**Background**

Councils, road contractors and fruit growers have grass banks that are too steep for a ride-on mower, and they still send people onto them with brush cutters. They need a radio-controlled tracked slope mower whose operator stands on safe ground. We will sell it from our catalogue, through dealers who also service it.

**Goals**

- Cut a strip 800 mm wide, at heights from 30 to 130 mm, set by radio.
- Climb, cross and hold on banks of up to 45 degrees, with a winch line where the grass gives no grip. Travel at 2.5 km/h or more.
- Keep the mean ground pressure under 20 kPa, so that soft verges survive.
- Obey from 100 m away. A stop button or a lost signal must stop everything, with the blades at rest within 5 s.
- Be back at work within 5 minutes when its energy runs out.

**Constraints**

- At most 1,400 mm long, 1,350 mm wide and 800 mm high, to fit a small trailer and pass under branches. At most 350 kg.
- Blade tips no faster than 96.5 m/s, the limit in mower safety standards.
- It works in wet grass and dust and will hit hidden stones. A stone must not wreck the cutter.
- 200 machines a year, at a build cost of about €6,000 each.
- We are a sheet-metal and welding shop with a few lathes. Tooling for the whole machine may cost €15,000, and two welders must keep up with four machines a week.

# The design

**What the bank asks for**

I size for 300 kg, an estimate under the 350 kg limit. On 45 degrees, 300 × 9.81 × sin 45° = 2,080 N pulls the machine downhill. The blades need power for hours, and the drives must reverse on the slope without shedding a track. I take 3 kN on each idler for that.

**1. Petrol for the blades, electricity for the tracks**

The engine gives 28 N m at 3,300 rpm, which is 9.7 kW. An hour of that from 12 V, 40 Ah lead-acid batteries would need at least 20 of them, or 260 kg. Lithium would be light enough, but takes too much of the build cost. Petrol also refuels in minutes.

Hydraulic track drives would add a pump, valves, a cooler and hoses. Two catalogue 24 V gearmotors cost less and steer by track speed alone. A 28 V, 55 A alternator charges two batteries. At full output it takes at least 1.5 kW from the engine, and whether the rest cuts dense grass is to be tested.

**2. Cutter between the tracks, engine on the deck**

A deck ahead of the tracks would add its 970 mm to the length and break the 1,400 mm limit. Between the tracks it fits: the deck is 826 mm wide and the tracks' inner edges are 850 mm apart. The price is that each track presses down grass outside the cut, up to 175 mm beyond the blades.

If the engine stood on the frame, its belts would have to follow the rising deck. I put engine and alternator on a platform on the deck, so the belt centres stay fixed. The lift then carries about 110 kg.

**3. A lift that keeps the deck level**

Hinged at its rear edge, 507 mm from the spindle, the deck would tilt 15 degrees over 130 mm of lift. Four 240 mm bell cranks, linked by tie rods, keep it level instead.

- Each side needs 110 × 9.81 × 0.24 / 2 = 129 N m. On a 154 mm crank leaning 21 degrees that is about 900 N, and each actuator gives 3,000 N.
- The actuators use 99 of their 100 mm stroke for cuts of 20 to 150 mm. They are self-locking, so the deck stays up without current.
- The arms are 8 mm S355, on sintered bushes.

**4. Track drive**

- **Need:** the sprocket's pitch radius is 11 × 63.5 / 2π = 111 mm. The slope takes 2,080 × 0.111 / 2 = 115 N m a side, and rolling resistance at a tenth of the load on the ground adds about 12.
- **Supply:** 4.8 N m × 40 × 0.76 = 146 N m rated, with 240 N m peak for turning. The 76% worm efficiency is to be confirmed, and so is the gearbox's own torque rating.
- **Holding:** the motor's 8 N m spring brake holds 8 × 40 = 320 N m before friction helps.
- **Layout:** an in-line motor of the same 113 mm length would reach in to 194 mm from the centre line, where the exhaust leaves. A worm gearbox stands the motor upright behind the sprocket.
- **Shaft:** the sprocket sits 140 mm from the gearbox's middle. Hung on the gearbox alone, it would load the gearbox's bearings with more than the full 3 kN. A 6007 bearing 36 mm from the sprocket's middle cuts the gearbox's share to 3,000 × 36 / 104 = 1,040 N. The keyed 28 mm shaft then sees 3,000 × 20 / 1,490 = 40 MPa in bending, and at peak torque 240,000 / 3,650 = 66 MPa in shear. Fatigue at its keyways has yet to be worked out.

**5. Running gear from few different pieces**

Four road wheels a side carry 300 × 9.81 / 8 = 368 N each. Wheels and idlers share one axle, one bearing size, one spacer and one bush, so the turned parts are made in long runs. The 16 identical wheel dishes a machine make 3,200 a year, enough to pay for one simple drawing tool. Sprocket and idler are sand-cast ductile iron: patterns are cheap, and the teeth need no machining.

The idler slides on telescoping square tubes, pushed by an M16 screw over 45 mm. There is no spring. That is cheap and doesn't give way in reverse, but a stone caught in the track loads the frame directly. How much axle and tensioner must then bear is still to be calculated.

**6. Blades that give way**

Belts on 112 and 170 mm pulleys turn the spindle at 2,174 rpm, so the tips run at π × 0.8 × 2,174 / 60 = 91 m/s. Two swinging blades fold back on a stone; a rigid bar would pass the blow to the spindle. Each blade, at about 0.45 kg, pulls on its bolt with 0.45 × 0.325 × 228² = 7.6 kN. The bolt is therefore quenched and tempered 42CrMo4 with a 24 mm shoulder.

A clutch on the crankshaft brakes the cutter whenever it loses current.

**7. Guarding without choking the cut**

Steel side walls reach 10 mm below the blades. The front has to let grass in, so it gets slit rubber. The rubber hangs 63 mm ahead of the blade circle and swings on 50 mm flaps, which can't reach the blades. The rear chute has the same free length of rubber, 107 mm behind the blades.

Rubber alone would let a boot into the chute. A 16 mm round bar therefore crosses it 88 mm behind the blades, level with the lower edges of the side walls. The 32 mm left between bar and lip let clippings out, but no boot in. A push of 500 N bends the bar with 500 × 0.29 / 4 = 36 N m, or 90 MPa.

**8. Frame and covers for a welding shop**

The frame is sawn S235 tube and laser-cut plate. Winched at mid-span, the 35 × 35 × 3 front bar sees 2,100 × 540 / 4 = 284 N m, or about 83 MPa. The line hooks into a 10 mm plate eye welded on there. From the nearest of the bar's 10 mm holes it would pull 124 mm off centre, and slew the mower with 2,100 × 0.124 = 260 N m. Hood, fenders and tail are folded DC01; moulds for covers this large would use up the tooling money.

**9. One stop chain**

The stop button is normally closed and carries the coils' current. Pressing it opens the main contactor, closes the brakes and stops the engine. The board does the same when the signal is lost. The receiver sits outside the tail sheet, with its aerial clear of the steel.

Cables between the front and the rear of the frame run in a steel channel. Those to the deck hang in a slack loom between two clips, so the lift can't pull them tight.

When the batteries run low, the board stops only the cutter. The operator sees and hears that from afar, while there is still charge to drive off the bank. The voltage for it is to be set by trial.

**Making**

- Laser cut, and folded or rolled where the shape asks for it: beams, plates, deck, arms, covers.
- Sawn: frame tubes, tensioner tubes, chute bar.
- Turned: axles, hubs, spacers, shafts, spindle and its housing.
- Cast: sprockets, idlers. Drawn: wheel dishes. Cut on steel-rule dies: skirt and flap.
- Bought: tracks, engine, alternator, gearmotors, actuators, clutch, belts, bearings, batteries and switchgear.

**Assembly and service**

1. Weld the frame and coat it.
2. Fit wheels, tensioners and drives, then work the tracks on and tighten them.
3. Hang the lift arms. Build the deck aside with spindle, engine and belts; two jack screws tighten the blade belts.
4. Raise the deck from below; fit tie rods and actuators.
5. Fit the batteries and the wired tail panel, and test every stop.
6. Fit the blades, fenders and hood.

For refuelling, the vent panel pulls off by hand. Four star knobs free the hood.

**Check against the brief**

Three changes called for below still need design work: the anti-tip rollers, the batteries' plugs and hand-opened straps, and the mouth's foot bar. The model that follows doesn't have them, and must not be released without them.

- **Cut:** height met, 20 to 150 mm. Width to be tested: the blade circle is 800 mm, but the mouth only 694 mm, so the side walls bend over the outer 53 mm on each side before it is cut. If grass stays standing there, the mouth must be widened.
- **45 degrees, drive and brakes:** to be tested. By calculation at 300 kg, 127 N m is needed against 146. The rated torque is used up at about 345 kg, just short of the 350 kg limit. A heavier machine needs slower gearboxes; 50:1 would still give 2.5 km/h.
- **45 degrees, crossing:** to be tested. The tracks' treads reach 566 mm from the middle, so it tips only if its centre of mass lies higher than that, on a machine 695 mm high.
- **45 degrees, nose up:** missed with the deck fully raised, where I estimate it tips at 44.5 degrees. Even at the 130 mm cut asked for, almost no margin is left, so steep climbs need a low deck. Anti-tip rollers must be added behind the rear road wheels, just clear of the ground, with their reach worked out from the weighed centre of mass and proven on a tilt table. They add mass and may touch down where a bank begins.
- **45 degrees, grip and oil:** to be tested. Grip needs a friction coefficient of 1.0, so wet grass will call for the winch, whose line hooks into the eye on the front bar. The winch itself isn't in the model and has to be chosen. The engine's oil supply at this angle must be proven.
- **Speed:** met, 75 rpm × 11 × 63.5 mm = 3.1 km/h.
- **Ground pressure:** met, 2,943 N over two 750 × 150 mm contacts = 13 kPa.
- **Radio at 100 m:** to be tested; the receiver is rated for 300 m. The operator's transmitter isn't drawn; it must have a stop button of its own.
- **Stopping:** to be tested. I estimate 4 s for the blades.
- **Back at work in 5 minutes:** to be tested for petrol; the 3 l tank lasts under an hour at full load. Missed if the batteries are flat, as 40 Ah takes over 40 minutes at the alternator's 55 A. Each battery needs a plug and a strap that opens by hand, so that a charged spare pair can go in. Two things have to be worked out for that: a new place for the main fuse, which sits on one battery's terminal, and another way for the cables that cross above the straps' rear screws. Nobody should lift 13 kg batteries on the bank, which is why the cutter stops at low charge while the mower can still leave it. The swap must be timed, and the spare pair costs extra.
- **Tip speed:** 91 m/s at 3,300 rpm, but not yet shown without load, when a governed engine runs faster. About 3,500 rpm would reach the limit, so we must set and seal the governor by the measured no-load speed.
- **Size:** met, 1,260 × 1,196 × 695 mm.
- **Mass:** to be weighed. The 300 kg is an estimate, and the real figure may come close to the limit. It must first be added up from the model, piece by piece.
- **Stones, wet and dust:** to be tested. The ball bearings, motor drivers and control box are sealed; the lift's bushes are not.
- **Cost, tooling and welding time:** not costed; suppliers' prices and a timed trial weld must settle them. Catalogue drives, folded covers and shared wheel parts serve them.

Two more weak points remain. At full rated load the drives draw 148 A against the alternator's 55 A, so a long hard climb drains the batteries. The mean draw over a day's work must be measured, and the alternator enlarged if it can't keep up. The front mouth has no rigid foot bar and the deck no skids. That lets tall grass in, but leaves only rubber in front of the blades, so safe guarding is missed there. A rigid bar must cross the mouth and stop a boot short of the blades, ahead of the rubber, so that the flaps can still swing in. Fixed to the deck, it would stand 160 mm ahead of the front axles and, at a 30 mm cut, only 20 mm off the ground, so it would dig in wherever the ground rises by more than about 7 degrees. How it can ride over the ground and still hold back a boot has to be worked out. The chute's bar hangs as low, 72 mm behind the rear axles, so at that cut it can dig in when the mower reverses onto a rise of more than about 15 degrees. The operator must lift the deck first. Both openings must then pass the foot-probe and thrown-object tests for mowers. The mouth's bar will bend tall grass over before the cut, and the rear one may catch wet clippings.

design.py (build123d, millimetres) builds the pieces and their assembly, and ends with product, the parts list, where each made piece names the folder of its shop programs. Its other words: bodies: what moves as one, the first standing still; joins: how the copies of a body hold; joints: a tree, each at 0 in the pose drawn; stops: copies that meet at the end of a range; loops: pins that close a linkage; couples: gears, screws, belts and cables; cables: drawn only; order: each copy with the way it comes from, and how far; show: about six seconds of the product at work; yearly: how many are made in a year; spec: the ratings, loads, sizes and flows of such a product; drives: what moves each axis. Part 1 of 4:

FILE: design.py
"""Radio-controlled tracked slope mower with an 800 mm cut. The nose points to -x, the left side is -y."""

import functools
import math
from itertools import combinations

from build123d import *


SIDES = (-1, 1)  # left, right
X, Y, Z = Vector(1, 0, 0), Vector(0, 1, 0), Vector(0, 0, 1)
UP = (Align.CENTER, Align.CENTER, Align.MIN)
DOWN = (Align.CENTER, Align.CENTER, Align.MAX)
CLEAR = {3: 3.4, 4: 4.5, 5: 5.5, 6: 6.6, 8: 9, 10: 11, 12: 13.5, 16: 17.5}  # clearance holes
PITCH = {4: 0.7, 5: 0.8, 6: 1, 8: 1.25, 10: 1.5, 11.1: 1.27, 12: 1.75, 16: 2}  # coarse threads; 11.1 is 7/16-20 UNF
LEAD_IN = 0.5
VENT_HOLE = 6  # in tubes that are welded shut
RIVET_NUT_D, RIVET_NUT_HEAD, RIVET_NUT_L, CLINCH_D = 9, 12, 17, 8.75  # the M6 threads in tube and sheet

# Rubber track, 150 x 63.5 x 42
TRACK_Y = 500
TRACK_W, TRACK_LINKS, TRACK_PITCH = 150, 42, 63.5
CARCASS, CORD = 12, 9.7  # thickness, and depth of the steel cords, from the wheel path
TREAD_H = 15
CORE_H = 6  # the steel cores stand inward of the wheel path
WINDOW_L, WINDOW_W = 38, 26
GUIDE_H, GUIDE_W, GUIDE_L = 22, 11, 24
SIPES, SIPE_PITCH, SIPE_W, SIPE_H = 4, 6, 2, 1.5  # fine grooves across the outer end of each tread lug

# Road wheels and idlers, on bearings 6004
WHEEL_PITCH, WHEEL_D, WHEEL_W = 250, 136, 96
WHEEL_X = [WHEEL_PITCH * k for k in (-1.5, -0.5, 0.5, 1.5)]
WHEEL_Z = TREAD_H + CARCASS + WHEEL_D / 2
DISH_T, DISH_BEND, DISH_HOLE = 3, 6, 56.3
WHEEL_GAP = 58  # between a wheel's two dishes, for the guide lugs
HUB_D, HUB_SPIGOT, HUB_W, HUB_BORE = 60, 56, 68, 37
BEARING_6004 = (20, 42, 12, 27)  # bore, outside, width, outside of the inner ring
SEAT_FIT, SEAT_FLOAT = 0.02, 0.1  # a seat is N7, and deeper than its bearing, so that the nut can't load the balls
SPACER_D, SPACER_BORE = 25, 20.25
BUSH_BORE, BUSH_SPIGOT_D, BUSH_SPIGOT_L = 17.25, 19.98, 20  # a distance bush reaches through its bearing and carries the spacer
WHEEL_PLAY = 0.5  # between a wheel's bushes and the flanges, until the axle's nut draws these in
AXLE_D, AXLE_L, AXLE_HEAD, AXLE_HEAD_H, AXLE_THREAD = 16.98, 138, 22, 10, 16  # its nut takes 60 N m
AXLE_HOLE, CENTRE_HOLE = 17.5, (4, 3.5)
IDLER_X, IDLER_Z, IDLER_D = -476, 211, 170
IDLER_RIM_W, IDLER_RIM_H, IDLER_WEB, IDLER_BOSS_D, IDLER_BOSS_W, IDLER_HUB_D = 22, 12, 12, 88, 26, 56
ROLLER_X, ROLLER_Z, ROLLER_D = 27, 298, 70
ROLLER_W, ROLLER_HUB_D, ROLLER_HUB_W, ROLLER_BORE = 22, 28, 35, 14.25

# Sprocket and drive
SPROCKET_X, SPROCKET_Z, SPROCKET_TEETH = 482, 246, 11
SPROCKET_ROOT_D = round(SPROCKET_TEETH * TRACK_PITCH / math.pi - 2 * (CORE_H + CORD))  # the teeth have the track's pitch on the line of its cords
SPROCKET_TIP_D, SPROCKET_W = 228, 20
TOOTH_ROOT, TOOTH_TIP = 28, 14
SPROCKET_WEB, SPROCKET_RIM_D, SPROCKET_HUB_D, SPROCKET_HUB_W = 12, 164, 52, 48
SPROCKET_HOLES, SPROCKET_HOLE_D, SPROCKET_HOLE_PCD = 6, 32, 112
DRAFT = 2
SHAFT_D, SHAFT_FIT, SHAFT_COLLAR_D, SHAFT_FLANGE_D, SHAFT_FLANGE_T = 28, 0.02, 34, 42, 5
BEARING_6007, BEARING_GRIP = (35, 62, 14, 43.7), 0.01  # beside the sprocket, k6 on the shaft; it takes the track's pull
KEY_W, KEY_H, KEY_SHAFT, KEY_HUB = 8, 7, 4, 3.3  # DIN 6885
DRIVE_KEY_L, SPINDLE_KEY_L = 40, 32
SPROCKET_KEYS = (0, 180)  # two keys share the reversing torque in the iron hub
END_WASHER_D, END_WASHER_T, END_SCREW, END_SCREW_L, END_THREAD = 45, 5, 12, 25, 24
GEARBOX_Y, GEARBOX_W, GEARBOX_HUB_W, GEARBOX_HUB_D = 360, 106, 112, 45  # worm gearbox size 63
GEARBOX_CENTRES, GEARBOX_SPIGOT, GEARBOX_PCD, GEARBOX_FLANGE_Z = 63, 80, 95, 95
GEARBOX_SPACER_D, PLATE_SPIGOT = 116, 75
MOTOR_D, MOTOR_L, MOTOR_SHAFT, MOTOR_BOLTS = 110, 113, 19, 92

# Side beam and what is welded to it
BEAM_W, BEAM_T, BEAM_TOP, BEAM_BEND = 112, 4, 173, 5
BEAM_END, LOBE_R, LOBE_FLAT = 392, 25, 34
BEAM_NOTCH_W, BEAM_NOTCH_L = 36, 26  # clears the sprocket
IDLER_NOTCH_L = 60
UPRIGHT_T, GUSSET_T = 8, 6
UPRIGHT_Y = TRACK_Y - BEAM_W / 2 - UPRIGHT_T  # inner face
UPRIGHT_FOOT = 128
GUSSET_X, GUSSET_H, GUSSET_TOE = (273, 358), 120, 20
DRIVE_PLATE_X, DRIVE_PLATE_TOP, DRIVE_PLATE_R = 262, 328, 82
FRONT_UPRIGHT_X, FRONT_UPRIGHT_TOP, FRONT_UPRIGHT_SLOPE = (-70, 178), 314, 92
LASHING_HOLE_AT, LASHING_HOLE_D = (146, 235), 12
HOUSING, HOUSING_WALL, HOUSING_X = 60, 4, (-258, -42)  # telescoping tube with its inner seam scarfed; the slide is greased
SLIDE, SLIDE_WALL, SLIDE_TRAVEL, PLUG_T = 50, 3, 45, 8
SLIDE_Z = BEAM_TOP + HOUSING / 2
SLIDE_HOLE_D, SLIDE_HOLE_AT = 10, 67
FORK_L, FORK_NOSE, FORK_LOW, FORK_HIGH, FORK_TIP, FORK_BACK_T = 112, 20, 36, 66, 30, 8
SLIDE_L = HOUSING_X[1] - SLIDE_TRAVEL - PLUG_T - IDLER_X - FORK_L
BLOCK_L, BLOCK_CORNER = 50, 2.5
TENSION_SCREW, TENSION_SCREW_L = 16, 160
BRACKET_T, BRACKET_GAP = 4, 36
ROLLER_SLEEVE, ROLLER_SCREW_L = (14, 8.5, BRACKET_GAP), 55  # clamped between the brackets

# Main frame. It leans nose down; its sizes count from the top of the rails.
TILT, RAIL_TOP = 2.2, 411
BODY = Location((0, 0, RAIL_TOP), (0, -TILT, 0))
RAIL_Y, RAIL_W, RAIL_H, TUBE_WALL = 370, 40, 60, 3
RAIL_X, CAP_T = (-429, 478), 3
RAIL_IN, RAIL_OUT = RAIL_Y - RAIL_W / 2, RAIL_Y + RAIL_W / 2
BAR, BAR_X, BAR_HALF, BAR_TOP = 35, -488, 270, -25
BAR_HOLES, BAR_HOLE_D = (124, 214), 10
WINCH_EYE_T, WINCH_EYE_AT, WINCH_EYE_R, WINCH_EYE_D = 10, 28, 17, 14  # its hole takes a shackle, ahead of the front bar
MID_TUBE_X = -205  # its front face
LEG_W, LEG_T, LEG_X = 80, 25, (-15, 322)
LEG_DROP = 66  # from the rail's underside to the middle of the leg's foot
FENDER_BOLT_X, FENDER_BOLT_Z = (-385, -150, 140, 400), -30
HOOD_SCREW_X, HOOD_SCREW_L, KNOB_D = (-395, 384), 70, 32  # star knobs under the rails' ends free the hood without a tool
TAIL_BOLT_Y, TAIL_BOLT_Z = (-250, -90, 90, 250), -30

# Hood, by its inside faces: (x, z) corners and half widths
HOOD_T, HOOD_BEND, HOOD_CROWN = 1.5, 2, 250
HOOD_Y, NOSE_Y, RIDGE_Y, CREST_Y = 388.5, 314, 262, 358
CHIN, NOSE, SHOULDER, RIDGE = (-638, 118), (-638, 191), (-522, 222), (-9, 282)
EAVE, KNEE = (379, SHOULDER[1]), (483, 133)
CHEEK_Z, NOTCH = 61, (-432, 20)
CREST_Z = EAVE[1] + (RIDGE[1] - EAVE[1]) * (HOOD_Y - CREST_Y) / (HOOD_Y - RIDGE_Y)
TAIL_RUN = (KNEE[0] - EAVE[0]) / (EAVE[1] - KNEE[1])
CREST = (EAVE[0] - (CREST_Z - EAVE[1]) * TAIL_RUN, CREST_Z)
HOOD_FLANGE, HOOD_TAB, HOOD_TAB_L = 18, 33, 44
ROOF = Plane((RIDGE[0], 0, RIDGE[1]), x_dir=(CREST[0] - RIDGE[0], 0, CREST[1] - RIDGE[1]), z_dir=(RIDGE[1] - CREST[1], 0, CREST[0] - RIDGE[0]))
HATCH_AT, HATCH_L, HATCH_W = 190, 268, 440  # along the roof from the ridge
VENT_T, VENT_L, VENT_W = 2, 290, 460
VENT_ROW, VENT_PITCH, VENT_SLOT, VENT_SHORT, VENT_SLOT_W = 47, 124, 82, 54, 20
PEG_X, PEG_Y, PEG_HOLE = 118, 170, 8
PEG_WAIST, PEG_HEAD = 5, 5.6
GRILLE = (288, 120)  # middle of the side vents
ROSE_RAYS, ROSE_IN, ROSE_OUT = 18, 13, 35
LOUVRE_L, LOUVRE_W, LOUVRE_Z = 112, 5, (51, 74)
CHEVRON_X, CHEVRON, CHEVRON_W = (50, 76), 29, 3
TAIL_T, TAIL_Y, TAIL_SKIRT, TAIL_SEAM = 2, 386, 48, 5
TAIL_LIP, TAIL_LIP_ANGLE = 18, 60  # stiffens the tail's top edge, and tucks under the crest
TAIL_KNEE = (RAIL_X[1], KNEE[1] + (KNEE[0] - RAIL_X[1]) / TAIL_RUN)
TAIL_SLOPE = Plane((TAIL_KNEE[0], 0, TAIL_KNEE[1]), x_dir=(0, 1, 0), z_dir=(1, 0, TAIL_RUN))  # its y runs up the slope
RIB_HEEL, RIB_L, RIB_WAIST = 16, 138, (420, 120)  # a rib starts this high on the tail's wall and runs this far up its slope
RIB_BOLT, RIB_BOLT_AT, RIB_HOLE, RIB_EAR = 6, (395, 52), 8, 12  # its ear is bolted to the actuator anchor
RIB_PLAY = 0.4  # between ear and anchor until the bolt draws them together

# Fenders, by their undersides
FENDER_T, FENDER_BEND, FENDER_Y, FENDER_LIP, FENDER_FLANGE = 2, 2, 596, 16, 46
FENDER_LINE = [(-648, -46), (-637, -22), (-600, -2), (524, -2), (565, -25), (567, -42)]
FENDER_NOSE_R, FENDER_CORNER = 16, 8
FENDER_NOTCH = (488, 440)  # round the track motor
OUTRIGGER_X, OUTRIGGER_L, OUTRIGGER_Z = (-405, -120, 165, 450), 190, (-54, -12)  # its root on the rail

# Deck, from the spindle's axis on its top face
DECK_X, DECK_Z, DECK_D, DECK_T = -4, 163, 826, 4
DECK = Location((DECK_X, 0, DECK_Z))
RIM_T, RIM_H, RIM_ARC = 3, 88, (21, 122)  # each side's wall, in degrees from the rear; it reaches 10 below the blades
MOUTH_X, MOUTH_R, MOUTH_H = 463, 550, 40  # the mouth holds the skirt 63 ahead of the blades, further than its flaps are long
SKIRT_T, SKIRT_H, SKIRT_HALF = 5, 86, 39
SKIRT_SLITS, SKIRT_SLIT, SKIRT_SLIT_W = (-26, -9, 9, 26), 52, 4
SKIRT_BOLTS, SKIRT_STEP, SKIRT_BOLT_Z = 9, 9.2, -18
STRIP_T, STRIP_H, STRIP_HALF = 2, 26, 38.5
FLAP_BOLT_Y = (-120, -40, 40, 120)  # the clippings leave under a flap at the rear, 107 behind the blades
CHUTE_BAR_D = 16  # it keeps a boot out of the chute
CUT_D, CUT_LOW, CUT_HIGH = 800, 20, 150

# Cutter and belt drives
BEARING_6205 = (25, 52, 15, 33.6)
SPINDLE_D, SPINDLE_TOP, SPINDLE_COLLAR_D = 24.98, 69, 32
SPINDLE_HOUSING_D, SPINDLE_HOUSING_Z, SPINDLE_BORE = 70, (-45, 25), 46
SPINDLE_FLANGE_D, SPINDLE_FLANGE_T, SPINDLE_PCD = 128, 12, 104
HEAD_D, HEAD_T, HEAD_PCD, HEAD_SPIGOT = 78, 12, 56, 30
CARRIER_Z, CARRIER_T, CARRIER_W, BLADE_PIVOT = -65, 8, 90, 250  # the carrier's top face
BLADE_T, BLADE_W, BLADE_EDGE_L, BLADE_BEVEL = 5, 50, 90, 25
BLADE_LEAD, WING_W, WING_ANGLE, BLADE_BEND = 38, 30, 25, 13
BLADE_BORE, BLADE_SHOULDER, BLADE_PLAY = 24.4, 24, 0.6
BLADE_BOLT, BLADE_BOLT_L, BLADE_BOLT_HEAD, BLADE_BOLT_HEAD_H, BLADE_BOLT_BLEND = 16, 32, 35, 6, 1
BLADE_Z = CARRIER_Z - CARRIER_T - BLADE_T - BLADE_PLAY / 2  # its underside and cutting edge
BELT_B, BELT_A = (17, 11, 4.2), (13, 8, 3.3)  # width, height, pitch line below the top
GROOVE_ANGLE = 34  # ISO 4183, for A to 118 and B to 190
ENGINE_PULLEY_D, SPINDLE_PULLEY_D, ALTERNATOR_PULLEY_D = 112, 170, 71  # pitch diameters; the clutch's pulley is as large as the engine's
BLADE_BELT_Z, PULLEY_Z, ALTERNATOR_BELT_Z, PULLEY_A_W = (32.5, 51.5), (20, 64), 104, 18
ENGINE_X, ALTERNATOR_AT = 192, (-39, 141)
CRANK_D, CRANK_KEY, CRANK_SHOULDER_Z, CRANK_END_Z, CRANK_SCREW, CRANK_SCREW_L = 25.4, 6.35, 120, 50, 11.1, 38.1
CLUTCH_Z, CLUTCH_HUB_D, CLUTCH_DISC_D = (34, ALTERNATOR_BELT_Z - PULLEY_A_W / 2), 40, 144
FIELD_D, FIELD_Z, FIELD_LEAD_Z, LEAD_HOLE = 130, (74.3, 91), 83, 12  # a gland in the platform's wall holds the lead clear of the belts
STAY_R, STAY_Z, STAY_T = (76, 100), 80, 6  # it keeps the clutch's field from turning, and stands between the alternator belt's runs
ENGINE_PCD, ALTERNATOR_EARS, ALTERNATOR_EAR_T = 254, 90, 16
PLATFORM_T, PLATFORM_Z, PLATFORM_Y, PLATFORM_FOOT, PLATFORM_BEND = 4, 130, 200, 40, 5
PLATFORM_X, PLATFORM_TAIL, PLATFORM_BOLT_X = (-166, 266), 309, (-114, 50, 214)
BELT_SLACK, BELT_TAKE_UP = 25, 15  # the platform slides forward to fit the belts, and two jack screws push it back to tighten them
NECK = 8.5  # holes and slots for the square necks of M8 carriage bolts, DIN 603
JACK_Y, JACK_Z, JACK_W, JACK_T, JACK_TOP, JACK_SCREW, JACK_SCREW_L = 224, 26, 26, 8, 40, 8, 70
GUARD_T, GUARD_GAP, GUARD_LAP, GUARD_Z, GUARD_BOLT_Z = 1.5, 6, 32, (9, 115), (54, 100)
PIPE_D, PIPE_WALL, PIPE_BEND, STUB_D = 32, 1.5, 48, 28.8
PIPE_LINE = [(-205, -190, 80), (-205, -290, 80), (-40, -258, -16), (85, -258, -16), (160, -200, -90), (380, -200, -90)]  # from the engine's foot, down ahead of the left motor's cable, out at the tail
HANGER, HANGER_X, HANGER_BOLT_Y = (30, 100, 3), 40, 176

# Lift
PIVOT_X, PIVOT_Z = (-330, -15), 372
ARM_L, ARM_ANGLE, ARM_T, ARM_Y = 240, 31, 8, 336
ARM_TIP = (ARM_L * math.cos(math.radians(ARM_ANGLE)), -ARM_L * math.sin(math.radians(ARM_ANGLE)))
TIE_R, CRANK_R, TIE_L = 100, 154, 260
LIFT_TUBE_D, LIFT_TUBE_AT = 35, 0.5  # its place, as a share of the arm
BUSH, BUSH_FIT = (16, 22, 16, 28, 3), 0.04  # bore, outside, length, flange, its thickness; s7 in a reamed hole
PIVOT_THREAD, PIVOT_THREAD_L, LUG_HOLE = 12, 18, 12.1
PIVOT_SHOULDER, PIVOT_PLAY, PIN_HOLE = 20, 1.2, 10.2  # the end play takes up what the weldments stray
PIVOT_FACE = BUSH[2] - BUSH[4] - ARM_T / 2 + PIVOT_PLAY  # from the arm's middle to the face that its screw seats on
BOSS_D, LUG_T = 25, 6  # in S355, which bears the screws' shoulders at 50 N m
STROKE, ACTUATOR_SHUT, ACTUATOR_OUT = 100, 270, 55
ANCHOR_X, ANCHOR_Z = PIVOT_X[1] + ACTUATOR_SHUT + ACTUATOR_OUT, PIVOT_Z + CRANK_R
TIE_Y = ARM_Y - ARM_T / 2 - 2 - 7  # washer and half a ball inside the cranks

# Electrics
BATTERY, BATTERY_X, BATTERY_GAP = (165, 197, 170), -330, 6
TRAY_T, TRAY_Y, TRAY_LIP = 3, 204, 22
STRAP_T, STRAP_W, STRAP_FOOT = 2, 40, 19
PAD, PAD_SQUEEZE = (120, STRAP_W, 10), 3
STRAP_H = BATTERY[2] + PAD[2] - PAD_SQUEEZE
CHANNEL_Y, CHANNEL_W, CHANNEL_H, CHANNEL_END = 283, 44, 24, 452
DRIVER, DRIVER_AT, DRIVER_HOLES = (150, 90, 48), (245, 70), (120, 60)
BOX, BOX_WALL, BOX_Z, BOX_HOLES = (160, 104, 56), 3, 68, (100, 50)
LID_T, GASKET_T, LID_SCREWS = 3, 1.5, (148, 92)
BOARD, BOARD_T, BOARD_Z, BOARD_HOLES = (130, 78), 1.6, 12, (122, 70)
SOCKET_X, SOCKET_Y = 44, (-30, -18, -6, 6, 18, 30)  # the board has a row of sockets toward each gland
INLET_AT, INLET_PEG = (-SOCKET_X - 1, SOCKET_Y[5]), (6.2, -3)  # the Mega-Fit supply socket and its two pegs
GLAND_Z, GLAND_Y = 36, {25: 6, 12: SOCKET_Y[0]}  # each side has an M25 gland for the thin cables and an M12 for its actuator's
GLANDS = {25: (29, 27, 8, 17), 12: (14, 19, 6, 6.5)}  # flats, height, thread length, bore
STOP_AT, ISOLATOR_AT, CONTACTOR_AT, RECEIVER_AT = (-230, 55), (250, 75), (150, 75), (-55, 26)
FUSES_AT = ((310, 75), (310, 108))  # the board's, the starter's
UNIT_HOLES = {"contactor": 56, "solenoid": 56, "fuse": 36, "receiver": 36}  # from screw to screw
RECEIVER_GLAND_AT, AERIAL_L = 70, 45  # beside the receiver; the aerial stands square off the sheet, behind the hood's crest
SOLENOID_X = -224  # on the tray, behind the batteries
MOTOR_CABLE, LOOM = 15, 18  # what the P-clips hold
CLIP_SCREW, CLIP_W, CLIP_T, CLIP_LINER = {MOTOR_CABLE: 16, LOOM: 17}, 15, 1, 1.8  # from a clip's cable to its screw; its band and liner
CLIP_RIM, CLIP_LEGS = CLIP_T + CLIP_LINER, 2 * CLIP_T + 0.2
MOTOR_CLIP_Y, LOOM_Y, LOOM_ON_DECK = 190, 221, (84, 100)
LOOM_SAG = ((20, 0), (50, 90))  # behind and below its clip on the middle tube


def at(point, z=Z, x=None):
    """A place whose z axis points along z."""
    return Location(Plane(point, x_dir=x or (Y if abs(Vector(z).X) > 0.9 else X), z_dir=z))


def polar(r, degrees):
    return r * math.cos(math.radians(degrees)), r * math.sin(math.radians(degrees))


def outline(points, radius=0):
    """A closed outline with rounded corners. A third number gives a corner a radius of its own."""
    with BuildSketch() as sketch:
        turn = sum(a[0] * b[1] - a[1] * b[0] for a, b in zip(points, points[1:] + points[:1]))
        Polygon(*[p[:2] for p in points[::1 if turn > 0 else -1]], align=None)
        for p in points:
            if r := p[2] if len(p) > 2 else radius:
                fillet(sketch.vertices().sort_by_distance((*p[:2], 0))[0], r)
    return sketch.sketch


def section(profile):
    """Half the section of a round piece, from (radius, z) points."""
    return Plane.XZ * outline(profile)


def both_ends(half):
    """A profile from -z to +z, from its upper half."""
    return [(r, -z) for r, z in half[::-1]] + half


def tube(w, h, wall):
    with BuildSketch() as sketch:
        RectangleRounded(w, h, 2 * wall)
        RectangleRounded(w - 2 * wall, h - 2 * wall, wall, mode=Mode.SUBTRACT)
    return sketch.sketch


def bolt_circle(d, count=4):
    return [polar(d / 2, (k + 0.5) * 360 / count) for k in range(count)]


def corners(w, h):
    return [(a * w / 2, b * h / 2) for a in SIDES for b in SIDES]


def folded(panels, t, radius, radii={}):
    """Sheet t thick, bent at an inside radius wherever two panels share an edge; radii gives pairs of panels one of their own.
    A panel lists the corners of one face, anticlockwise as seen from the metal's side of it."""
    faces = [Face(Wire.make_polygon(p)) for p in panels]
    normals, bends = [f.normal_at() for f in faces], []
    for (i, p), (j, q) in combinations(enumerate(panels), 2):
        for a, b in zip(p, p[1:] + p[:1]):
            if (b, a) in zip(q, q[1:] + q[:1]):
                a, b, r = Vector(a), Vector(b), radii.get((i, j), radius)
                along = (b - a).normalized()
                angle = normals[i].get_angle(normals[j])
                convex = normals[i].cross(normals[j]).dot(along) > 0
                setback = (r if convex else r + t) * math.tan(math.radians(angle / 2))
                relief = along * (setback + t)
                starts = []
                for k, inward in ((i, normals[i].cross(along)), (j, along.cross(normals[j]))):
                    starts.append((k, a + inward * setback))
                    zone = [a - relief - inward * 0.01, b + relief - inward * 0.01, b + relief + inward * setback, a - relief + inward * setback]
                    faces[k] = (faces[k] - Face(Wire.make_polygon(zone))).faces().sort_by(SortBy.AREA)[-1]
                bends.append((starts, along, (b - a).length, angle, convex, r))
    solids = [Solid.extrude(f, n * t) for f, n in zip(faces, normals)]
    for starts, along, length, angle, convex, r in bends:
        spans = [[(v.center() - p).dot(along) for v in faces[k].vertices() if (v.center() - p).cross(along).length < 1e-4] for k, p in starts]
        k, p = starts[0]
        a, b = (p + along * s for s in (max(0, *map(min, spans)), min(length, *map(max, spans))))
        axis = Axis(p - normals[k] * r, along) if convex else Axis(p + normals[k] * (r + t), -along)
        solids.append(Solid.revolve(Face(Wire.make_polygon([a, b, b + normals[k] * t, a + normals[k] * t])), angle, axis))
    return solids[0].fuse(*solids[1:], tol=1e-4).clean()


def bent(points, t, r):
    """The section of a bent strip: one face follows the points, the metal lies to their left.
    A third number gives a bend an inside radius of its own."""
    p = [Vector(q[:2]) for q in points]
    left = [Z.cross((b - a).normalized()) for a, b in zip(p, p[1:])]
    near, far = [points[0][:2] + (0,)], [tuple(p[0] + left[0] * t)[:2] + (0,)]
    for q, corner, m, n in zip(points[1:], p[1:], left, left[1:]):
        inner = q[2] if len(q) > 2 else r
        radii = (inner + t, inner) if m.cross(n).Z > 0 else (inner, inner + t)
        near.append((*q[:2], radii[0]))
        far.append((*tuple(corner + (m + n) * (t / (1 + m.dot(n))))[:2], radii[1]))
    return outline(near + [points[-1][:2] + (0,), tuple(p[-1] + left[-1] * t)[:2] + (0,)] + far[::-1])


def loop(wheels, grow=0):
    """The outline of a belt round (x, y, radius) wheels that are listed anticlockwise."""
    runs = []
    for (ax, ay, ar), (bx, by, br) in zip(wheels, wheels[1:] + wheels[:1]):
        out = math.degrees(math.atan2(by - ay, bx - ax) - math.acos((ar - br) / math.hypot(bx - ax, by - ay)))
        runs.append((out, Vector(ax, ay) + Vector(polar(ar + grow, out)), Vector(bx, by) + Vector(polar(br + grow, out))))
    edges = []
    for (x, y, r), (start, _, a), (end, b, c) in zip(wheels, runs[-1:] + runs, runs):
        edges += [Edge.make_three_point_arc(a, Vector(x, y) + Vector(polar(r + grow, start + (end - start) % 360 / 2)), b), Edge.make_line(b, c)]
    return edges


# ---------------------------------------------------------------- running gear

TRACK_WHEELS = [(SPROCKET_X, SPROCKET_Z, SPROCKET_ROOT_D / 2 + CORE_H), (ROLLER_X, ROLLER_Z, ROLLER_D / 2 + CORE_H), (IDLER_X, IDLER_Z, IDLER_D / 2 + CORE_H),
                (WHEEL_X[0], WHEEL_Z, WHEEL_D / 2), (WHEEL_X[-1], WHEEL_Z, WHEEL_D / 2)]
SPROCKET_TURN = 8  # a tooth stands this far above the horizontal, at the rear


def track_places(shift=0):
    """A place on the wheel path at each link: x along the track, y inward, z across it."""
    edges = loop(TRACK_WHEELS, CORD)
    length = sum(e.length for e in edges)
    entry = edges[0] @ 0 - Vector(SPROCKET_X, SPROCKET_Z)
    first = math.radians(SPROCKET_TURN - math.degrees(math.atan2(entry.Y, entry.X))) * entry.length
    places = []
    for k in range(TRACK_LINKS):
        s, i = (first + (k + shift) * length / TRACK_LINKS) % length, 0
        while s > edges[i].length:
            s, i = s - edges[i].length, i + 1
        point, along = edges[i] @ (s / edges[i].length), edges[i] % (s / edges[i].length)
        places.append(at(point + Z.cross(along) * CORD, Z, along))
    return places


def make_track():
    half, gap = TRACK_W / 2, WINDOW_W / 2
    with BuildPart() as tread:  # a pair of lugs: broad pads that narrow toward the edges
        for s in SIDES:
            for depth, pad in ((CARCASS - 5, [(16, gap + 1), (21, 34), (19, 52), (12, half - 0.5)]), (CARCASS + TREAD_H, [(11, gap + 4), (16, 34), (13, 50), (7, half - 9)])):
                with BuildSketch(Plane.XZ.offset(depth)):
                    add(outline([(x, s * z) for x, z in pad] + [(-x, s * z) for x, z in pad[::-1]]))
            loft(ruled=True)
        with Locations(*[(0, -CARCASS - TREAD_H, s * (half - 14 - k * SIPE_PITCH)) for s in SIDES for k in range(SIPES)]):
            Box(TRACK_PITCH, 2 * SIPE_H, SIPE_W, mode=Mode.SUBTRACT)
    with BuildPart() as guides:
        for s in SIDES:
            for height, length, width in ((-3, GUIDE_L, GUIDE_W), (GUIDE_H, GUIDE_L / 2, GUIDE_W / 2)):
                with BuildSketch(Plane.XZ.offset(-height)):
                    with Locations((0, s * (gap + 1 + GUIDE_W / 2))):
                        Rectangle(length, width)
            loft(ruled=True)
    with BuildPart() as track:
        for inner, outer, width in ((0, CARCASS, TRACK_W), (-CORE_H, 1, WINDOW_W - 1)):
            with BuildSketch():
                add(Face(Wire(loop(TRACK_WHEELS, outer))))
                add(Face(Wire(loop(TRACK_WHEELS, inner))), mode=Mode.SUBTRACT)
            extrude(amount=width / 2, both=True)
        with Locations(*track_places()):
            Box(WINDOW_L, 2 * (CARCASS + CORE_H), WINDOW_W, mode=Mode.SUBTRACT)  # the sprocket's teeth enter here
        with Locations(*track_places(0.5)):
            add(Compound(tread.solids() + guides.solids()))
        split(bisect_by=Plane.XZ, keep=Keep.BOTTOM)  # the ground flattens the lugs under the end wheels
    return track.part


def hub_bore(bearing, width, through):
    """The upper half of a bore with a bearing seat at each end."""
    seat, shoulder = (bearing[1] - SEAT_FIT) / 2, width / 2 - bearing[2] - SEAT_FLOAT
    return [(through / 2, shoulder), (seat, shoulder), (seat, width / 2 - LEAD_IN), (seat + LEAD_IN, width / 2)]


HUB_INSIDE = hub_bore(BEARING_6004, HUB_W, HUB_BORE)
HUB_OUTSIDE = [(HUB_D / 2, WHEEL_GAP / 2), (HUB_SPIGOT / 2, WHEEL_GAP / 2), (HUB_SPIGOT / 2, HUB_W / 2 - LEAD_IN), (HUB_SPIGOT / 2 - LEAD_IN, HUB_W / 2)]
DISH_H = (WHEEL_W - WHEEL_GAP) / 2


def make_wheel_hub():
    with BuildPart() as hub:
        revolve(section(both_ends(HUB_INSIDE) + both_ends(HUB_OUTSIDE)[::-1]), Axis.Z)
    return hub.part


def make_wheel_dish():
    inside = WHEEL_D / 2 - DISH_T
    with BuildPart() as dish:
        revolve(Plane.XZ * bent([(inside, DISH_H), (inside, DISH_T), (DISH_HOLE / 2, DISH_T)], DISH_T, DISH_BEND), Axis.Z)
    return dish.part


def idler_web():
    """The upper face of the idler's disc, from the hub to the rim, with its fillets."""
    rim = IDLER_D / 2 - IDLER_RIM_H
    return [(IDLER_HUB_D / 2, IDLER_BOSS_W / 2, 0), (IDLER_BOSS_D / 2, IDLER_BOSS_W / 2, 0), (IDLER_BOSS_D / 2 + 4, IDLER_WEB / 2, 4),
            (rim - 3, IDLER_WEB / 2, 4), (rim, IDLER_RIM_W / 2, 2)]


def make_idler():
    outside = [(IDLER_HUB_D / 2 - 1, HUB_W / 2), (IDLER_HUB_D / 2, HUB_W / 2 - 1), *idler_web(), (IDLER_D / 2, IDLER_RIM_W / 2)]
    with BuildPart() as idler:
        revolve(section(both_ends(hub_bore(BEARING_6004, HUB_W, HUB_BORE)) + outside + [(p[0], -p[1], *p[2:]) for p in outside[::-1]]), Axis.Z)
    return idler.part


def sprocket_disc():
    """The sprocket's toothed disc as it is cast, drafted both ways from its middle."""
    root, tip, step = SPROCKET_ROOT_D / 2, SPROCKET_TIP_D / 2, (SPROCKET_W - SPROCKET_WEB) / 2
    with BuildPart() as disc:
        with BuildSketch():
            Circle(root)
            with PolarLocations(0, SPROCKET_TEETH):
                Polygon((root - 4, -TOOTH_ROOT / 2), (tip, -TOOTH_TIP / 2), (tip, TOOTH_TIP / 2), (root - 4, TOOTH_ROOT / 2), align=None)
            fillet(vertices(), 3)
        extrude(amount=SPROCKET_W / 2, taper=DRAFT)
        revolve(section([(SPROCKET_HUB_D / 2 + 6, SPROCKET_W / 2), (SPROCKET_HUB_D / 2 + 6 + step, SPROCKET_WEB / 2, 4),
                         (SPROCKET_RIM_D / 2 - step, SPROCKET_WEB / 2, 4), (SPROCKET_RIM_D / 2, SPROCKET_W / 2)]), Axis.Z, mode=Mode.SUBTRACT)
        with PolarLocations(SPROCKET_HOLE_PCD / 2, SPROCKET_HOLES):
            Cone(SPROCKET_HOLE_D / 2, SPROCKET_HOLE_D / 2 + 0.5, SPROCKET_W / 2, align=UP, mode=Mode.SUBTRACT)
        mirror(about=Plane.XY)
    return disc.part


def keyed_bore(d, key, depth):
    with BuildSketch() as sketch:
        Circle(d / 2)
        Rectangle(d / 2 + depth, key, align=(Align.MIN, Align.CENTER))
    return sketch.sketch


def make_sprocket():
    with BuildPart() as sprocket:
        Cylinder(SPROCKET_HUB_D / 2, SPROCKET_HUB_W)
        Hole(SHAFT_D / 2)
        chamfer(sprocket.edges().filter_by(GeomType.CIRCLE), LEAD_IN)
        add(sprocket_disc())
        for turn in SPROCKET_KEYS:
            extrude(Rot(0, 0, turn) * keyed_bore(SHAFT_D, KEY_W, KEY_HUB), SPROCKET_HUB_W, both=True, mode=Mode.SUBTRACT)
    return sprocket.part


def sleeve(d, bore, length):
    with BuildPart() as part:
        Cylinder(d / 2, length, align=UP)
        Hole(bore / 2)
    return part.part


SPACER_L = HUB_W - 2 * BEARING_6004[2]
DISTANCE_BUSH_L = (BEAM_W - HUB_W - WHEEL_PLAY) / 2 - BEAM_T
DISTANCE_BUSH = [(BUSH_SPIGOT_D / 2 - LEAD_IN, -BUSH_SPIGOT_L), (BUSH_SPIGOT_D / 2, LEAD_IN - BUSH_SPIGOT_L), (BUSH_SPIGOT_D / 2, 0), (SPACER_D / 2, 0),
                 (SPACER_D / 2, DISTANCE_BUSH_L - 1), (SPACER_D / 2 - 1, DISTANCE_BUSH_L)]  # it bears on the inner ring only


def make_bearing_spacer():
    return sleeve(SPACER_D, SPACER_BORE, SPACER_L)


def make_distance_bush():
    with BuildPart() as bush:
        revolve(section([(0, -BUSH_SPIGOT_L), *DISTANCE_BUSH, (0, DISTANCE_BUSH_L)]), Axis.Z)
        Hole(BUSH_BORE / 2)
    return bush.part


AXLE_SHANK = [(AXLE_D / 2, 0), (AXLE_D / 2, BEAM_W - 2), (AXLE_THREAD / 2, BEAM_W - 1), (AXLE_THREAD / 2, AXLE_L - 1.5), (AXLE_THREAD / 2 - 1.5, AXLE_L)]


def make_axle():
    with BuildPart() as axle:
        with BuildSketch():
            RegularPolygon(AXLE_HEAD / 2, 6, major_radius=False)
        extrude(amount=-AXLE_HEAD_H)
        revolve(section([(0, 0), *AXLE_SHANK, (CENTRE_HOLE[0] / 2, AXLE_L), (0, AXLE_L - CENTRE_HOLE[1])]), Axis.Z)
    return axle.part


ROLLER_FACE = [(ROLLER_D / 2, ROLLER_W / 2 - 2), (ROLLER_D / 2 - 2, ROLLER_W / 2), (ROLLER_HUB_D / 2 + 2, ROLLER_W / 2), (ROLLER_HUB_D / 2, ROLLER_HUB_W / 2)]


def make_carrier_roller():
    with BuildPart() as roller:
        revolve(section(both_ends(ROLLER_FACE + [(0, ROLLER_HUB_W / 2)])), Axis.Z)
        Hole(ROLLER_BORE / 2)
    return roller.part


def make_roller_sleeve():
    return sleeve(*ROLLER_SLEEVE)


# The drive shaft counts from the middle of the gearbox, outward.
SHAFT_COLLAR = (GEARBOX_HUB_W / 2, TRACK_Y - GEARBOX_Y - SPROCKET_HUB_W / 2)
SHAFT_ENDS = (1 - GEARBOX_HUB_W / 2, SHAFT_COLLAR[1] + SPROCKET_HUB_W - 1)
SHAFT_KEYS = (0, SHAFT_COLLAR[1] + SPROCKET_HUB_W / 2)
DRIVE_KEYS = [(SHAFT_KEYS[0], 0), *[(SHAFT_KEYS[1], turn) for turn in SPROCKET_KEYS]]
SHAFT_R = (SHAFT_D - SHAFT_FIT) / 2
SHAFT_BEARING = SHAFT_COLLAR[1] - SHAFT_FLANGE_T - BEARING_6007[2]  # its inner face
SHAFT_SEAT_R = (BEARING_6007[0] + BEARING_GRIP) / 2
SHAFT_PROFILE = [(SHAFT_R - 1, SHAFT_ENDS[0]), (SHAFT_R, SHAFT_ENDS[0] + 1), (SHAFT_R, SHAFT_COLLAR[0]), (SHAFT_COLLAR_D / 2, SHAFT_COLLAR[0]),
                 (SHAFT_COLLAR_D / 2, SHAFT_BEARING - 3), (SHAFT_SEAT_R, SHAFT_BEARING - 1), (SHAFT_SEAT_R, SHAFT_COLLAR[1] - SHAFT_FLANGE_T), (SHAFT_FLANGE_D / 2, SHAFT_COLLAR[1] - SHAFT_FLANGE_T),
                 (SHAFT_FLANGE_D / 2, SHAFT_COLLAR[1]), (SHAFT_R, SHAFT_COLLAR[1]), (SHAFT_R, SHAFT_ENDS[1] - 1), (SHAFT_R - 1, SHAFT_ENDS[1])]


def tapped_hole(d, depth):
    """A blind tapped hole from z = 0 downward, with the tap drill running on under it."""
    core, drilled = (d - PITCH[d]) / 2, depth + 3 * PITCH[d]
    with BuildPart() as hole:
        revolve(section([(0, 0), (d / 2, 0), (d / 2, -depth), (core, -depth), (core, -drilled), (0, -drilled - 0.6 * core)]), Axis.Z)
    return hole.part


def keyway(d, z, length):
    """The pocket for a parallel key on the +x side of a shaft."""
    with BuildPart() as pocket:
        with BuildSketch(Plane((d / 2 - KEY_SHAFT, 0, z), x_dir=Z, z_dir=X)):
            SlotOverall(length, KEY_W)
        extrude(amount=KEY_H)
    return pocket.part


def make_drive_shaft():
    with BuildPart() as shaft:
        revolve(section([(0, SHAFT_ENDS[0]), *SHAFT_PROFILE, (0, SHAFT_ENDS[1])]), Axis.Z)
        with Locations(at((0, 0, SHAFT_ENDS[0]), -Z), at((0, 0, SHAFT_ENDS[1]))):
            add(tapped_hole(END_SCREW, END_THREAD), mode=Mode.SUBTRACT)
        for z, turn in DRIVE_KEYS:
            add(keyway(SHAFT_D, z, DRIVE_KEY_L), rotation=(0, 0, turn), mode=Mode.SUBTRACT)
    return shaft.part


def make_end_washer():
    return sleeve(END_WASHER_D, 13, END_WASHER_T)


GEARBOX_SPACER_L = UPRIGHT_Y - GEARBOX_Y - GEARBOX_W / 2
NOSE_L = SHAFT_BEARING + BEARING_6007[2] + 1 - GEARBOX_W / 2  # the spacer's nose passes the drive plate and carries the bearing
NOSE_SEAT_R, NOSE_SEAT_Z, NOSE_BORE = (BEARING_6007[1] - SEAT_FIT) / 2, NOSE_L - BEARING_6007[2] - 2, 56  # deeper than the bearing, as the gearbox locates the shaft
GEARBOX_SPACER_INSIDE = [(GEARBOX_SPIGOT / 2 + LEAD_IN, 0), (GEARBOX_SPIGOT / 2 + 0.02, LEAD_IN), (GEARBOX_SPIGOT / 2 + 0.02, 4), (NOSE_BORE / 2, 4),
                         (NOSE_BORE / 2, NOSE_SEAT_Z), (NOSE_SEAT_R, NOSE_SEAT_Z), (NOSE_SEAT_R, NOSE_L - LEAD_IN), (NOSE_SEAT_R + LEAD_IN, NOSE_L)]
GEARBOX_SPACER_OUTSIDE = [(GEARBOX_SPACER_D / 2, 0), (GEARBOX_SPACER_D / 2, GEARBOX_SPACER_L), (PLATE_SPIGOT / 2, GEARBOX_SPACER_L),
                          (PLATE_SPIGOT / 2, NOSE_L - 1), (PLATE_SPIGOT / 2 - 1, NOSE_L)]


def make_gearbox_spacer():
    with BuildPart() as spacer:
        revolve(section(GEARBOX_SPACER_INSIDE + GEARBOX_SPACER_OUTSIDE[::-1]), Axis.Z)
        with Locations(*bolt_circle(GEARBOX_PCD)):
            Hole(CLEAR[8] / 2)
    return spacer.part


# ---------------------------------------------------------------- side frames


def make_side_beam():
    top, inner = BEAM_TOP - WHEEL_Z, BEAM_W / 2 - BEAM_T
    with BuildPart() as beam:
        with BuildSketch(Plane.YZ):
            add(bent([(-inner, -LOBE_R), (-inner, top - BEAM_T), (inner, top - BEAM_T), (inner, -LOBE_R)], BEAM_T, BEAM_BEND))
        extrude(amount=WHEEL_X[-1] + 2 * LOBE_R, both=True)
        with BuildSketch(Plane.XZ):  # a lobe at each axle
            shoulder, end = top - BEAM_T - BEAM_BEND, WHEEL_X[-1] + LOBE_R + 6
            add(outline([(-BEAM_END, top), (-BEAM_END, shoulder - 8), (-end, -LOBE_R, LOBE_R), (end, -LOBE_R, LOBE_R), (BEAM_END, shoulder - 8), (BEAM_END, top)]))
            chord = WHEEL_PITCH / 2 - LOBE_FLAT
            arch = (chord ** 2 + LOBE_R ** 2) / 2 / LOBE_R
            with Locations(*[(x + WHEEL_PITCH / 2, -arch) for x in WHEEL_X[:-1]]):
                Circle(arch, mode=Mode.SUBTRACT)
            fillet([v for v in vertices() if abs(v.Y + LOBE_R) < 0.01 and abs(v.X) < WHEEL_X[-1] - 10], 40)
            with Locations(*[(x, 0) for x in WHEEL_X]):
                Circle(AXLE_HOLE / 2, mode=Mode.SUBTRACT)
        extrude(amount=BEAM_W, both=True, mode=Mode.INTERSECT)
        with BuildSketch(Plane.XY.offset(top)):
            for x, length in ((-BEAM_END, IDLER_NOTCH_L), (BEAM_END, BEAM_NOTCH_L)):
                with Locations((x, 0)):
                    RectangleRounded(2 * length, BEAM_NOTCH_W, 5)
        extrude(amount=-BEAM_T, mode=Mode.SUBTRACT)
    return beam.part


def make_drive_plate():
    front, top, foot = DRIVE_PLATE_X - SPROCKET_X, DRIVE_PLATE_TOP - SPROCKET_Z, UPRIGHT_FOOT - SPROCKET_Z
    with BuildPart() as plate:
        with BuildSketch(Plane.XZ):
            add(outline([(front, foot), (-95, foot, 20), (DRIVE_PLATE_R, -52, 60), (DRIVE_PLATE_R, top, 75), (front, top)], 8))
            Circle(PLATE_SPIGOT / 2 + 0.25, mode=Mode.SUBTRACT)
            with Locations(*bolt_circle(GEARBOX_PCD)):
                Circle(CLEAR[8] / 2, mode=Mode.SUBTRACT)
        extrude(amount=UPRIGHT_T / 2, both=True)
    return plate.part


def make_front_upright():
    (front, rear), top = FRONT_UPRIGHT_X, FRONT_UPRIGHT_TOP
    with BuildPart() as upright:
        with BuildSketch(Plane.XZ):
            add(outline([(front, UPRIGHT_FOOT), (rear, UPRIGHT_FOOT), (rear, top - FRONT_UPRIGHT_SLOPE), (rear - FRONT_UPRIGHT_SLOPE, top), (front, top)], 8))
            with Locations(LASHING_HOLE_AT):
                Circle(LASHING_HOLE_D / 2, mode=Mode.SUBTRACT)
        extrude(amount=UPRIGHT_T / 2, both=True)
    return upright.part


def make_gusset():
    toe = BEAM_W - BEAM_T - BEAM_BEND
    with BuildPart() as gusset:
        extrude(outline([(0, 10), (10, 0), (toe, 0), (toe, GUSSET_TOE), (10, GUSSET_H), (0, GUSSET_H)]), GUSSET_T / 2, both=True)
    return gusset.part


def make_end_plate():
    toe = (BEAM_W + HOUSING) / 2 + 4
    with BuildPart() as plate:
        with BuildSketch():
            add(outline([(0, 10), (10, 0), (toe, 0), (toe, HOUSING + 4), (BEAM_W / 2 + 10, GUSSET_H), (0, GUSSET_H)]))
            with Locations((BEAM_W / 2, HOUSING / 2)):
                Circle(10, mode=Mode.SUBTRACT)  # the tension screw passes here
        extrude(amount=GUSSET_T / 2, both=True)
    return plate.part


def make_tensioner_housing():
    with BuildPart() as housing:
        extrude(tube(HOUSING, HOUSING, HOUSING_WALL), HOUSING_X[1] - HOUSING_X[0])
    return housing.part


def make_tension_block():
    with BuildPart() as block:
        with BuildSketch():
            RectangleRounded(HOUSING, HOUSING, BLOCK_CORNER)
        extrude(amount=BLOCK_L)
        Hole(TENSION_SCREW / 2)
    return block.part


def make_roller_bracket():
    pin = ROLLER_Z - BEAM_TOP - HOUSING
    with BuildPart() as bracket:
        with BuildSketch(Plane.XZ):
            add(outline([(-16, 0), (16, 0), (24, 22, 6), (8, pin + 12, 8), (-8, pin + 12, 8), (-24, 22, 6)]))
            with Locations((0, pin)):
                Circle(CLEAR[8] / 2, mode=Mode.SUBTRACT)
        extrude(amount=BRACKET_T / 2, both=True)
    return bracket.part


def make_fork_cheek():
    with BuildPart() as cheek:
        with BuildSketch(Plane.XZ):
            add(outline([(-FORK_NOSE, 6 - FORK_LOW, 2), (FORK_L - 22, -FORK_LOW), (FORK_L, -FORK_LOW), (FORK_L, FORK_HIGH), (FORK_L - 12, FORK_HIGH), (-FORK_NOSE, FORK_TIP, 2)]))
            Circle(AXLE_HOLE / 2, mode=Mode.SUBTRACT)
        extrude(amount=BEAM_T / 2, both=True)
    return cheek.part


def make_fork_back():
    with BuildPart() as back:
        Box(BEAM_W - 2 * BEAM_T, FORK_LOW + FORK_HIGH, FORK_BACK_T, align=DOWN)
    return back.part


def make_slide_tube():
    with BuildPart() as slide:
        extrude(tube(SLIDE, SLIDE, SLIDE_WALL), SLIDE_L)
        with Locations(at((0, 0, SLIDE_HOLE_AT), X)):
            Hole(SLIDE_HOLE_D / 2)
    return slide.part


def make_slide_plug():
    with BuildPart() as plug:
        with BuildSketch():
            RectangleRounded(SLIDE - 4, SLIDE - 4, 4)
        extrude(amount=PLUG_T)
    return plug.part


# ---------------------------------------------------------------- main frame


def on_body(x, z):
    """Where a point of the level frame lies in the leaning one."""
    p = (BODY.inverse() * Pos(x, 0, z)).position
    return p.X, p.Z


def rivet_seat():
    """The countersunk hole for a rivet nut in a tube's wall."""
    with BuildPart() as seat:
        revolve(section([(0, 0), (RIVET_NUT_HEAD / 2, 0), (RIVET_NUT_D / 2, (RIVET_NUT_D - RIVET_NUT_HEAD) / 2), (RIVET_NUT_D / 2, -TUBE_WALL), (0, -TUBE_WALL)]), Axis.Z)
    return seat.part


RAIL_SEATS = [at((x, s * RAIL_W / 2, FENDER_BOLT_Z), s * Y) for s in SIDES for x in FENDER_BOLT_X]  # in both walls: one rail serves left and right
REAR_SEATS = [at((RAIL_W / 2, y, TAIL_BOLT_Z + RAIL_H / 2), X) for y in TAIL_BOLT_Y]
REAR_SEATS += [at((0, s * (MOTOR_CLIP_Y - CLIP_SCREW[MOTOR_CABLE]), -RAIL_H / 2), -Z, -s * Y) for s in SIDES]
MIDDLE_SEAT = at((0, LOOM_Y + CLIP_SCREW[LOOM], BAR / 2), Z, Y)


def make_rail():
    with BuildPart() as rail:
        extrude(Plane.YZ * Pos(0, -RAIL_H / 2, RAIL_X[0]) * tube(RAIL_W, RAIL_H, TUBE_WALL), RAIL_X[1] - RAIL_X[0])
        with BuildSketch(Plane.XZ):
            with Locations(*[on_body(x, PIVOT_Z) for x in PIVOT_X]):
                Circle(BOSS_D / 2)
        extrude(amount=RAIL_W, both=True, mode=Mode.SUBTRACT)
        with Locations(*RAIL_SEATS):
            add(rivet_seat(), mode=Mode.SUBTRACT)
        with Locations(*[(x, 0, -RAIL_H / 2) for x in HOOD_SCREW_X]):
            Cylinder(CLEAR[6] / 2, RAIL_H, mode=Mode.SUBTRACT)
    return rail.part


def make_rail_cap():
    with BuildPart() as cap:
        with BuildSketch():
            RectangleRounded(RAIL_W - 3, RAIL_H - 3, 5)
        extrude(amount=CAP_T)
    return cap.part


def make_outrigger():
    low, high = OUTRIGGER_Z
    with BuildPart() as outrigger:  # the fender lies on it
        extrude(outline([(0, low), (32, -28, 20), (OUTRIGGER_L, -13, 3), (OUTRIGGER_L, -FENDER_T, 3), (16, -FENDER_T), (6, high), (0, high)]), GUSSET_T / 2, both=True)
    return outrigger.part


def make_rear_tube():
    with BuildPart() as rear:
        extrude(Plane.XZ * tube(RAIL_W, RAIL_H, TUBE_WALL), RAIL_IN, both=True)
        with Locations(*REAR_SEATS):
            add(rivet_seat(), mode=Mode.SUBTRACT)
    return rear.part


def make_middle_tube():
    with BuildPart() as middle:
        extrude(Plane.XZ * tube(BAR, BAR, TUBE_WALL), RAIL_IN, both=True)
        with Locations(MIDDLE_SEAT):
            add(rivet_seat(), mode=Mode.SUBTRACT)
    return middle.part


def mitred(length, start, end):
    """The plan of a tube BAR wide that lies along y, with mitres as the saw sets them."""
    a, b = (BAR / 2 * math.tan(math.radians(m)) for m in (start, end))
    return outline([(-BAR / 2, -length / 2 - a), (BAR / 2, -length / 2 + a), (BAR / 2, length / 2 + b), (-BAR / 2, length / 2 - b)])


BAR_L = 2 * BAR_HALF - BAR * math.tan(math.radians(22.5))
BRACE_L = (RAIL_IN - BAR_L / 2) * math.sqrt(2)

def make_front_bar():
    with BuildPart() as bar:
        extrude(Plane.XZ * tube(BAR, BAR, TUBE_WALL), BAR_L, both=True)
        extrude(mitred(BAR_L, 22.5, -22.5), BAR, both=True, mode=Mode.INTERSECT)
        with Locations(*[at((0, s * y, 0), X) for y in BAR_HOLES for s in SIDES]):
            Hole(BAR_HOLE_D / 2)  # for a bumper or a push blade
    return bar.part


def make_winch_eye():
    tip = -WINCH_EYE_AT - WINCH_EYE_R
    with BuildPart() as eye:
        with BuildSketch(Plane.XZ):
            add(outline([(tip, -WINCH_EYE_R, WINCH_EYE_R - 1), (0, -WINCH_EYE_R), (0, WINCH_EYE_R), (tip, WINCH_EYE_R, WINCH_EYE_R - 1)]))
            with Locations((-WINCH_EYE_AT, 0)):
                Circle(WINCH_EYE_D / 2, mode=Mode.SUBTRACT)
        extrude(amount=WINCH_EYE_T / 2, both=True)
    return eye.part


def make_corner_brace():
    with BuildPart() as brace:
        extrude(Plane.XZ * tube(BAR, BAR, TUBE_WALL), BRACE_L, both=True)
        extrude(mitred(BRACE_L, 22.5, 45), BAR, both=True, mode=Mode.INTERSECT)
    return brace.part


LEG_L = LEG_DROP * math.sqrt(2)


def make_leg():
    with BuildPart() as leg:
        extrude(Plane.XZ * tube(LEG_T, LEG_W, TUBE_WALL), LEG_L, both=True)
        extrude(mitred(LEG_L, 45, -45), LEG_W, both=True, mode=Mode.INTERSECT)
        with Locations(at((0, 0, 0), X)):
            Cylinder(VENT_HOLE / 2, LEG_T, align=UP, mode=Mode.SUBTRACT)
    return leg.part


BOSS_L = RAIL_OUT - ARM_Y - PIVOT_FACE - 1
BOSS_R, BOSS_THREAD = BOSS_D / 2 - 0.1, PIVOT_THREAD_L + 4


def make_pivot_boss():
    with BuildPart() as boss:
        Cylinder(BOSS_R, BOSS_L, align=DOWN)
        chamfer(boss.edges().filter_by(GeomType.CIRCLE), LEAD_IN)
        add(tapped_hole(PIVOT_THREAD, BOSS_THREAD), mode=Mode.SUBTRACT)
    return boss.part


ANCHOR_THREAD_AT = Vector(RIB_BOLT_AT) - Vector(on_body(ANCHOR_X, ANCHOR_Z))


def make_actuator_anchor():
    x, z = on_body(ANCHOR_X, ANCHOR_Z)
    root = RAIL_X[1] - RAIL_W - x
    with BuildPart() as anchor:
        with BuildSketch(Plane.XZ):
            heel = root + RAIL_W - 6  # it grips the rear tube's front and top
            add(outline([(-11, 11, 10), (-11, -9, 8), (root - 70, -z - 20, 20), (root - 12, 8 - z - RAIL_H, 10), (root, 8 - z - RAIL_H), (root, -z, 2), (heel, -z), (heel, 10 - z),
                         (root - 25, 55 - z, 30), (18, 11, 10)]))
            Circle(PIN_HOLE / 2, mode=Mode.SUBTRACT)
            with Locations(ANCHOR_THREAD_AT):
                Circle(RIB_BOLT / 2, mode=Mode.SUBTRACT)
        extrude(amount=ARM_T / 2, both=True)
    return anchor.part


STRAP_HOLE = BATTERY[0] / 2 + STRAP_T + STRAP_FOOT - 3
STRAP_HALF, STRAP_END = BATTERY[0] / 2 + 1.5, STRAP_HOLE + 10
BATTERY_Y = (BATTERY[1] + BATTERY_GAP) / 2


def make_battery_tray():
    front, rear, foot = BAR_X + BAR + TRAY_T, MID_TUBE_X + BAR - 10, BAR_TOP - BAR + 10
    y, start = TRAY_Y + TRAY_T, front + 20
    floor = [(rear, -y, 0), (rear, y, 0), (start, y, 0), (start, y - 14, 0), (front, y - 14, 0), (front, 14 - y, 0), (start, 14 - y, 0), (start, -y, 0)]
    with BuildPart() as tray:
        add(folded([floor, [floor[5], floor[4], (front, y - 14, foot), (front, 14 - y, foot)],
                    [floor[2], floor[1], (rear, y, TRAY_LIP), (start, y, TRAY_LIP)], [floor[0], floor[7], (start, -y, TRAY_LIP), (rear, -y, TRAY_LIP)]], TRAY_T, TRAY_T))
        with Locations(*[(BATTERY_X + x, y, 0) for x, y in corners(2 * STRAP_HOLE, 2 * BATTERY_Y)]):
            Cylinder(CLINCH_D / 2, TRAY_T, align=UP, mode=Mode.SUBTRACT)
        with Locations(*[(SOLENOID_X, s * UNIT_HOLES["solenoid"] / 2, 0) for s in SIDES]):
            Cylinder(CLEAR[5] / 2, TRAY_T, align=UP, mode=Mode.SUBTRACT)
        with Locations(*[(BATTERY_X, s * BATTERY_Y, 0) for s in SIDES]):
            Cylinder(45, TRAY_T, align=UP, mode=Mode.SUBTRACT)  # drain
    return tray.part


def make_battery_strap():
    half, foot = STRAP_HALF, STRAP_END
    with BuildPart() as strap:
        extrude(Plane.XZ * bent([(-foot, 0), (-half, 0), (-half, STRAP_H), (half, STRAP_H), (half, 0), (foot, 0)], STRAP_T, STRAP_T), STRAP_W / 2, both=True)
        with Locations(*[(s * STRAP_HOLE, 0) for s in SIDES]):
            Cylinder(CLEAR[6] / 2, STRAP_T, align=UP, mode=Mode.SUBTRACT)
    return strap.part


def make_cable_channel():
    half = CHANNEL_W / 2
    with BuildPart() as channel:
        extrude(Plane.YZ * bent([(-half, CHANNEL_H), (-half, 0), (half, 0), (half, CHANNEL_H)], STRAP_T, STRAP_T), CHANNEL_END - MID_TUBE_X - 10)
        with Locations(*[(x, 0) for x in range(80, 640, 120)]):
            Cylinder(5, STRAP_T, align=UP, mode=Mode.SUBTRACT)  # drains
    return channel.part


# ---------------------------------------------------------------- hood and fenders


def spot(corner, y):
    return corner[0], y, corner[1]


def make_hood_top():
    line = [(CHIN, NOSE_Y), (NOSE, NOSE_Y), (SHOULDER, HOOD_Y), (RIDGE, RIDGE_Y), (CREST, CREST_Y)]
    with BuildPart() as top:
        extrude(Plane.XZ * bent([CHIN, NOSE, (*SHOULDER, HOOD_CROWN), RIDGE, CREST], HOOD_T, HOOD_BEND), HOOD_Y, both=True)
        for (a, ay), (b, by) in zip(line, line[1:]):  # each panel's edge runs along the facet that is welded to it
            run = Vector(spot(b, 0)) - Vector(spot(a, 0))
            with BuildSketch(Plane(spot(a, 0), x_dir=run, z_dir=run.cross(Y))):
                slope = (by - ay) / run.length
                start, end = (-20 if a == SHOULDER else -1), run.length + (20 if b == SHOULDER else 1)
                for s in SIDES:
                    add(outline([(start, s * (ay + slope * start)), (end, s * (ay + slope * end)), (end, s * 2 * HOOD_Y), (start, s * 2 * HOOD_Y)]))
            extrude(amount=3 * HOOD_T, both=True, mode=Mode.SUBTRACT)
            if NOSE in (a, b):
                with Locations(*[at(spot(NOSE, s * (NOSE_Y + 9)), run.cross(Y), run) for s in SIDES]):
                    Box(9, 20, 6, mode=Mode.SUBTRACT)  # bend relief, filled by the weld
        with BuildSketch(ROOF):
            with Locations((HATCH_AT, 0)):
                RectangleRounded(HATCH_L, HATCH_W, 6)
                with Locations(*corners(2 * PEG_X + 20, 2 * PEG_Y)):
                    RectangleRounded(44, 24, 8, mode=Mode.SUBTRACT)  # tabs for the vent panel's pegs
                with Locations(*corners(2 * PEG_X, 2 * PEG_Y)):
                    Circle(PEG_HOLE / 2)
        extrude(amount=HOOD_T, mode=Mode.SUBTRACT)
    return top.part
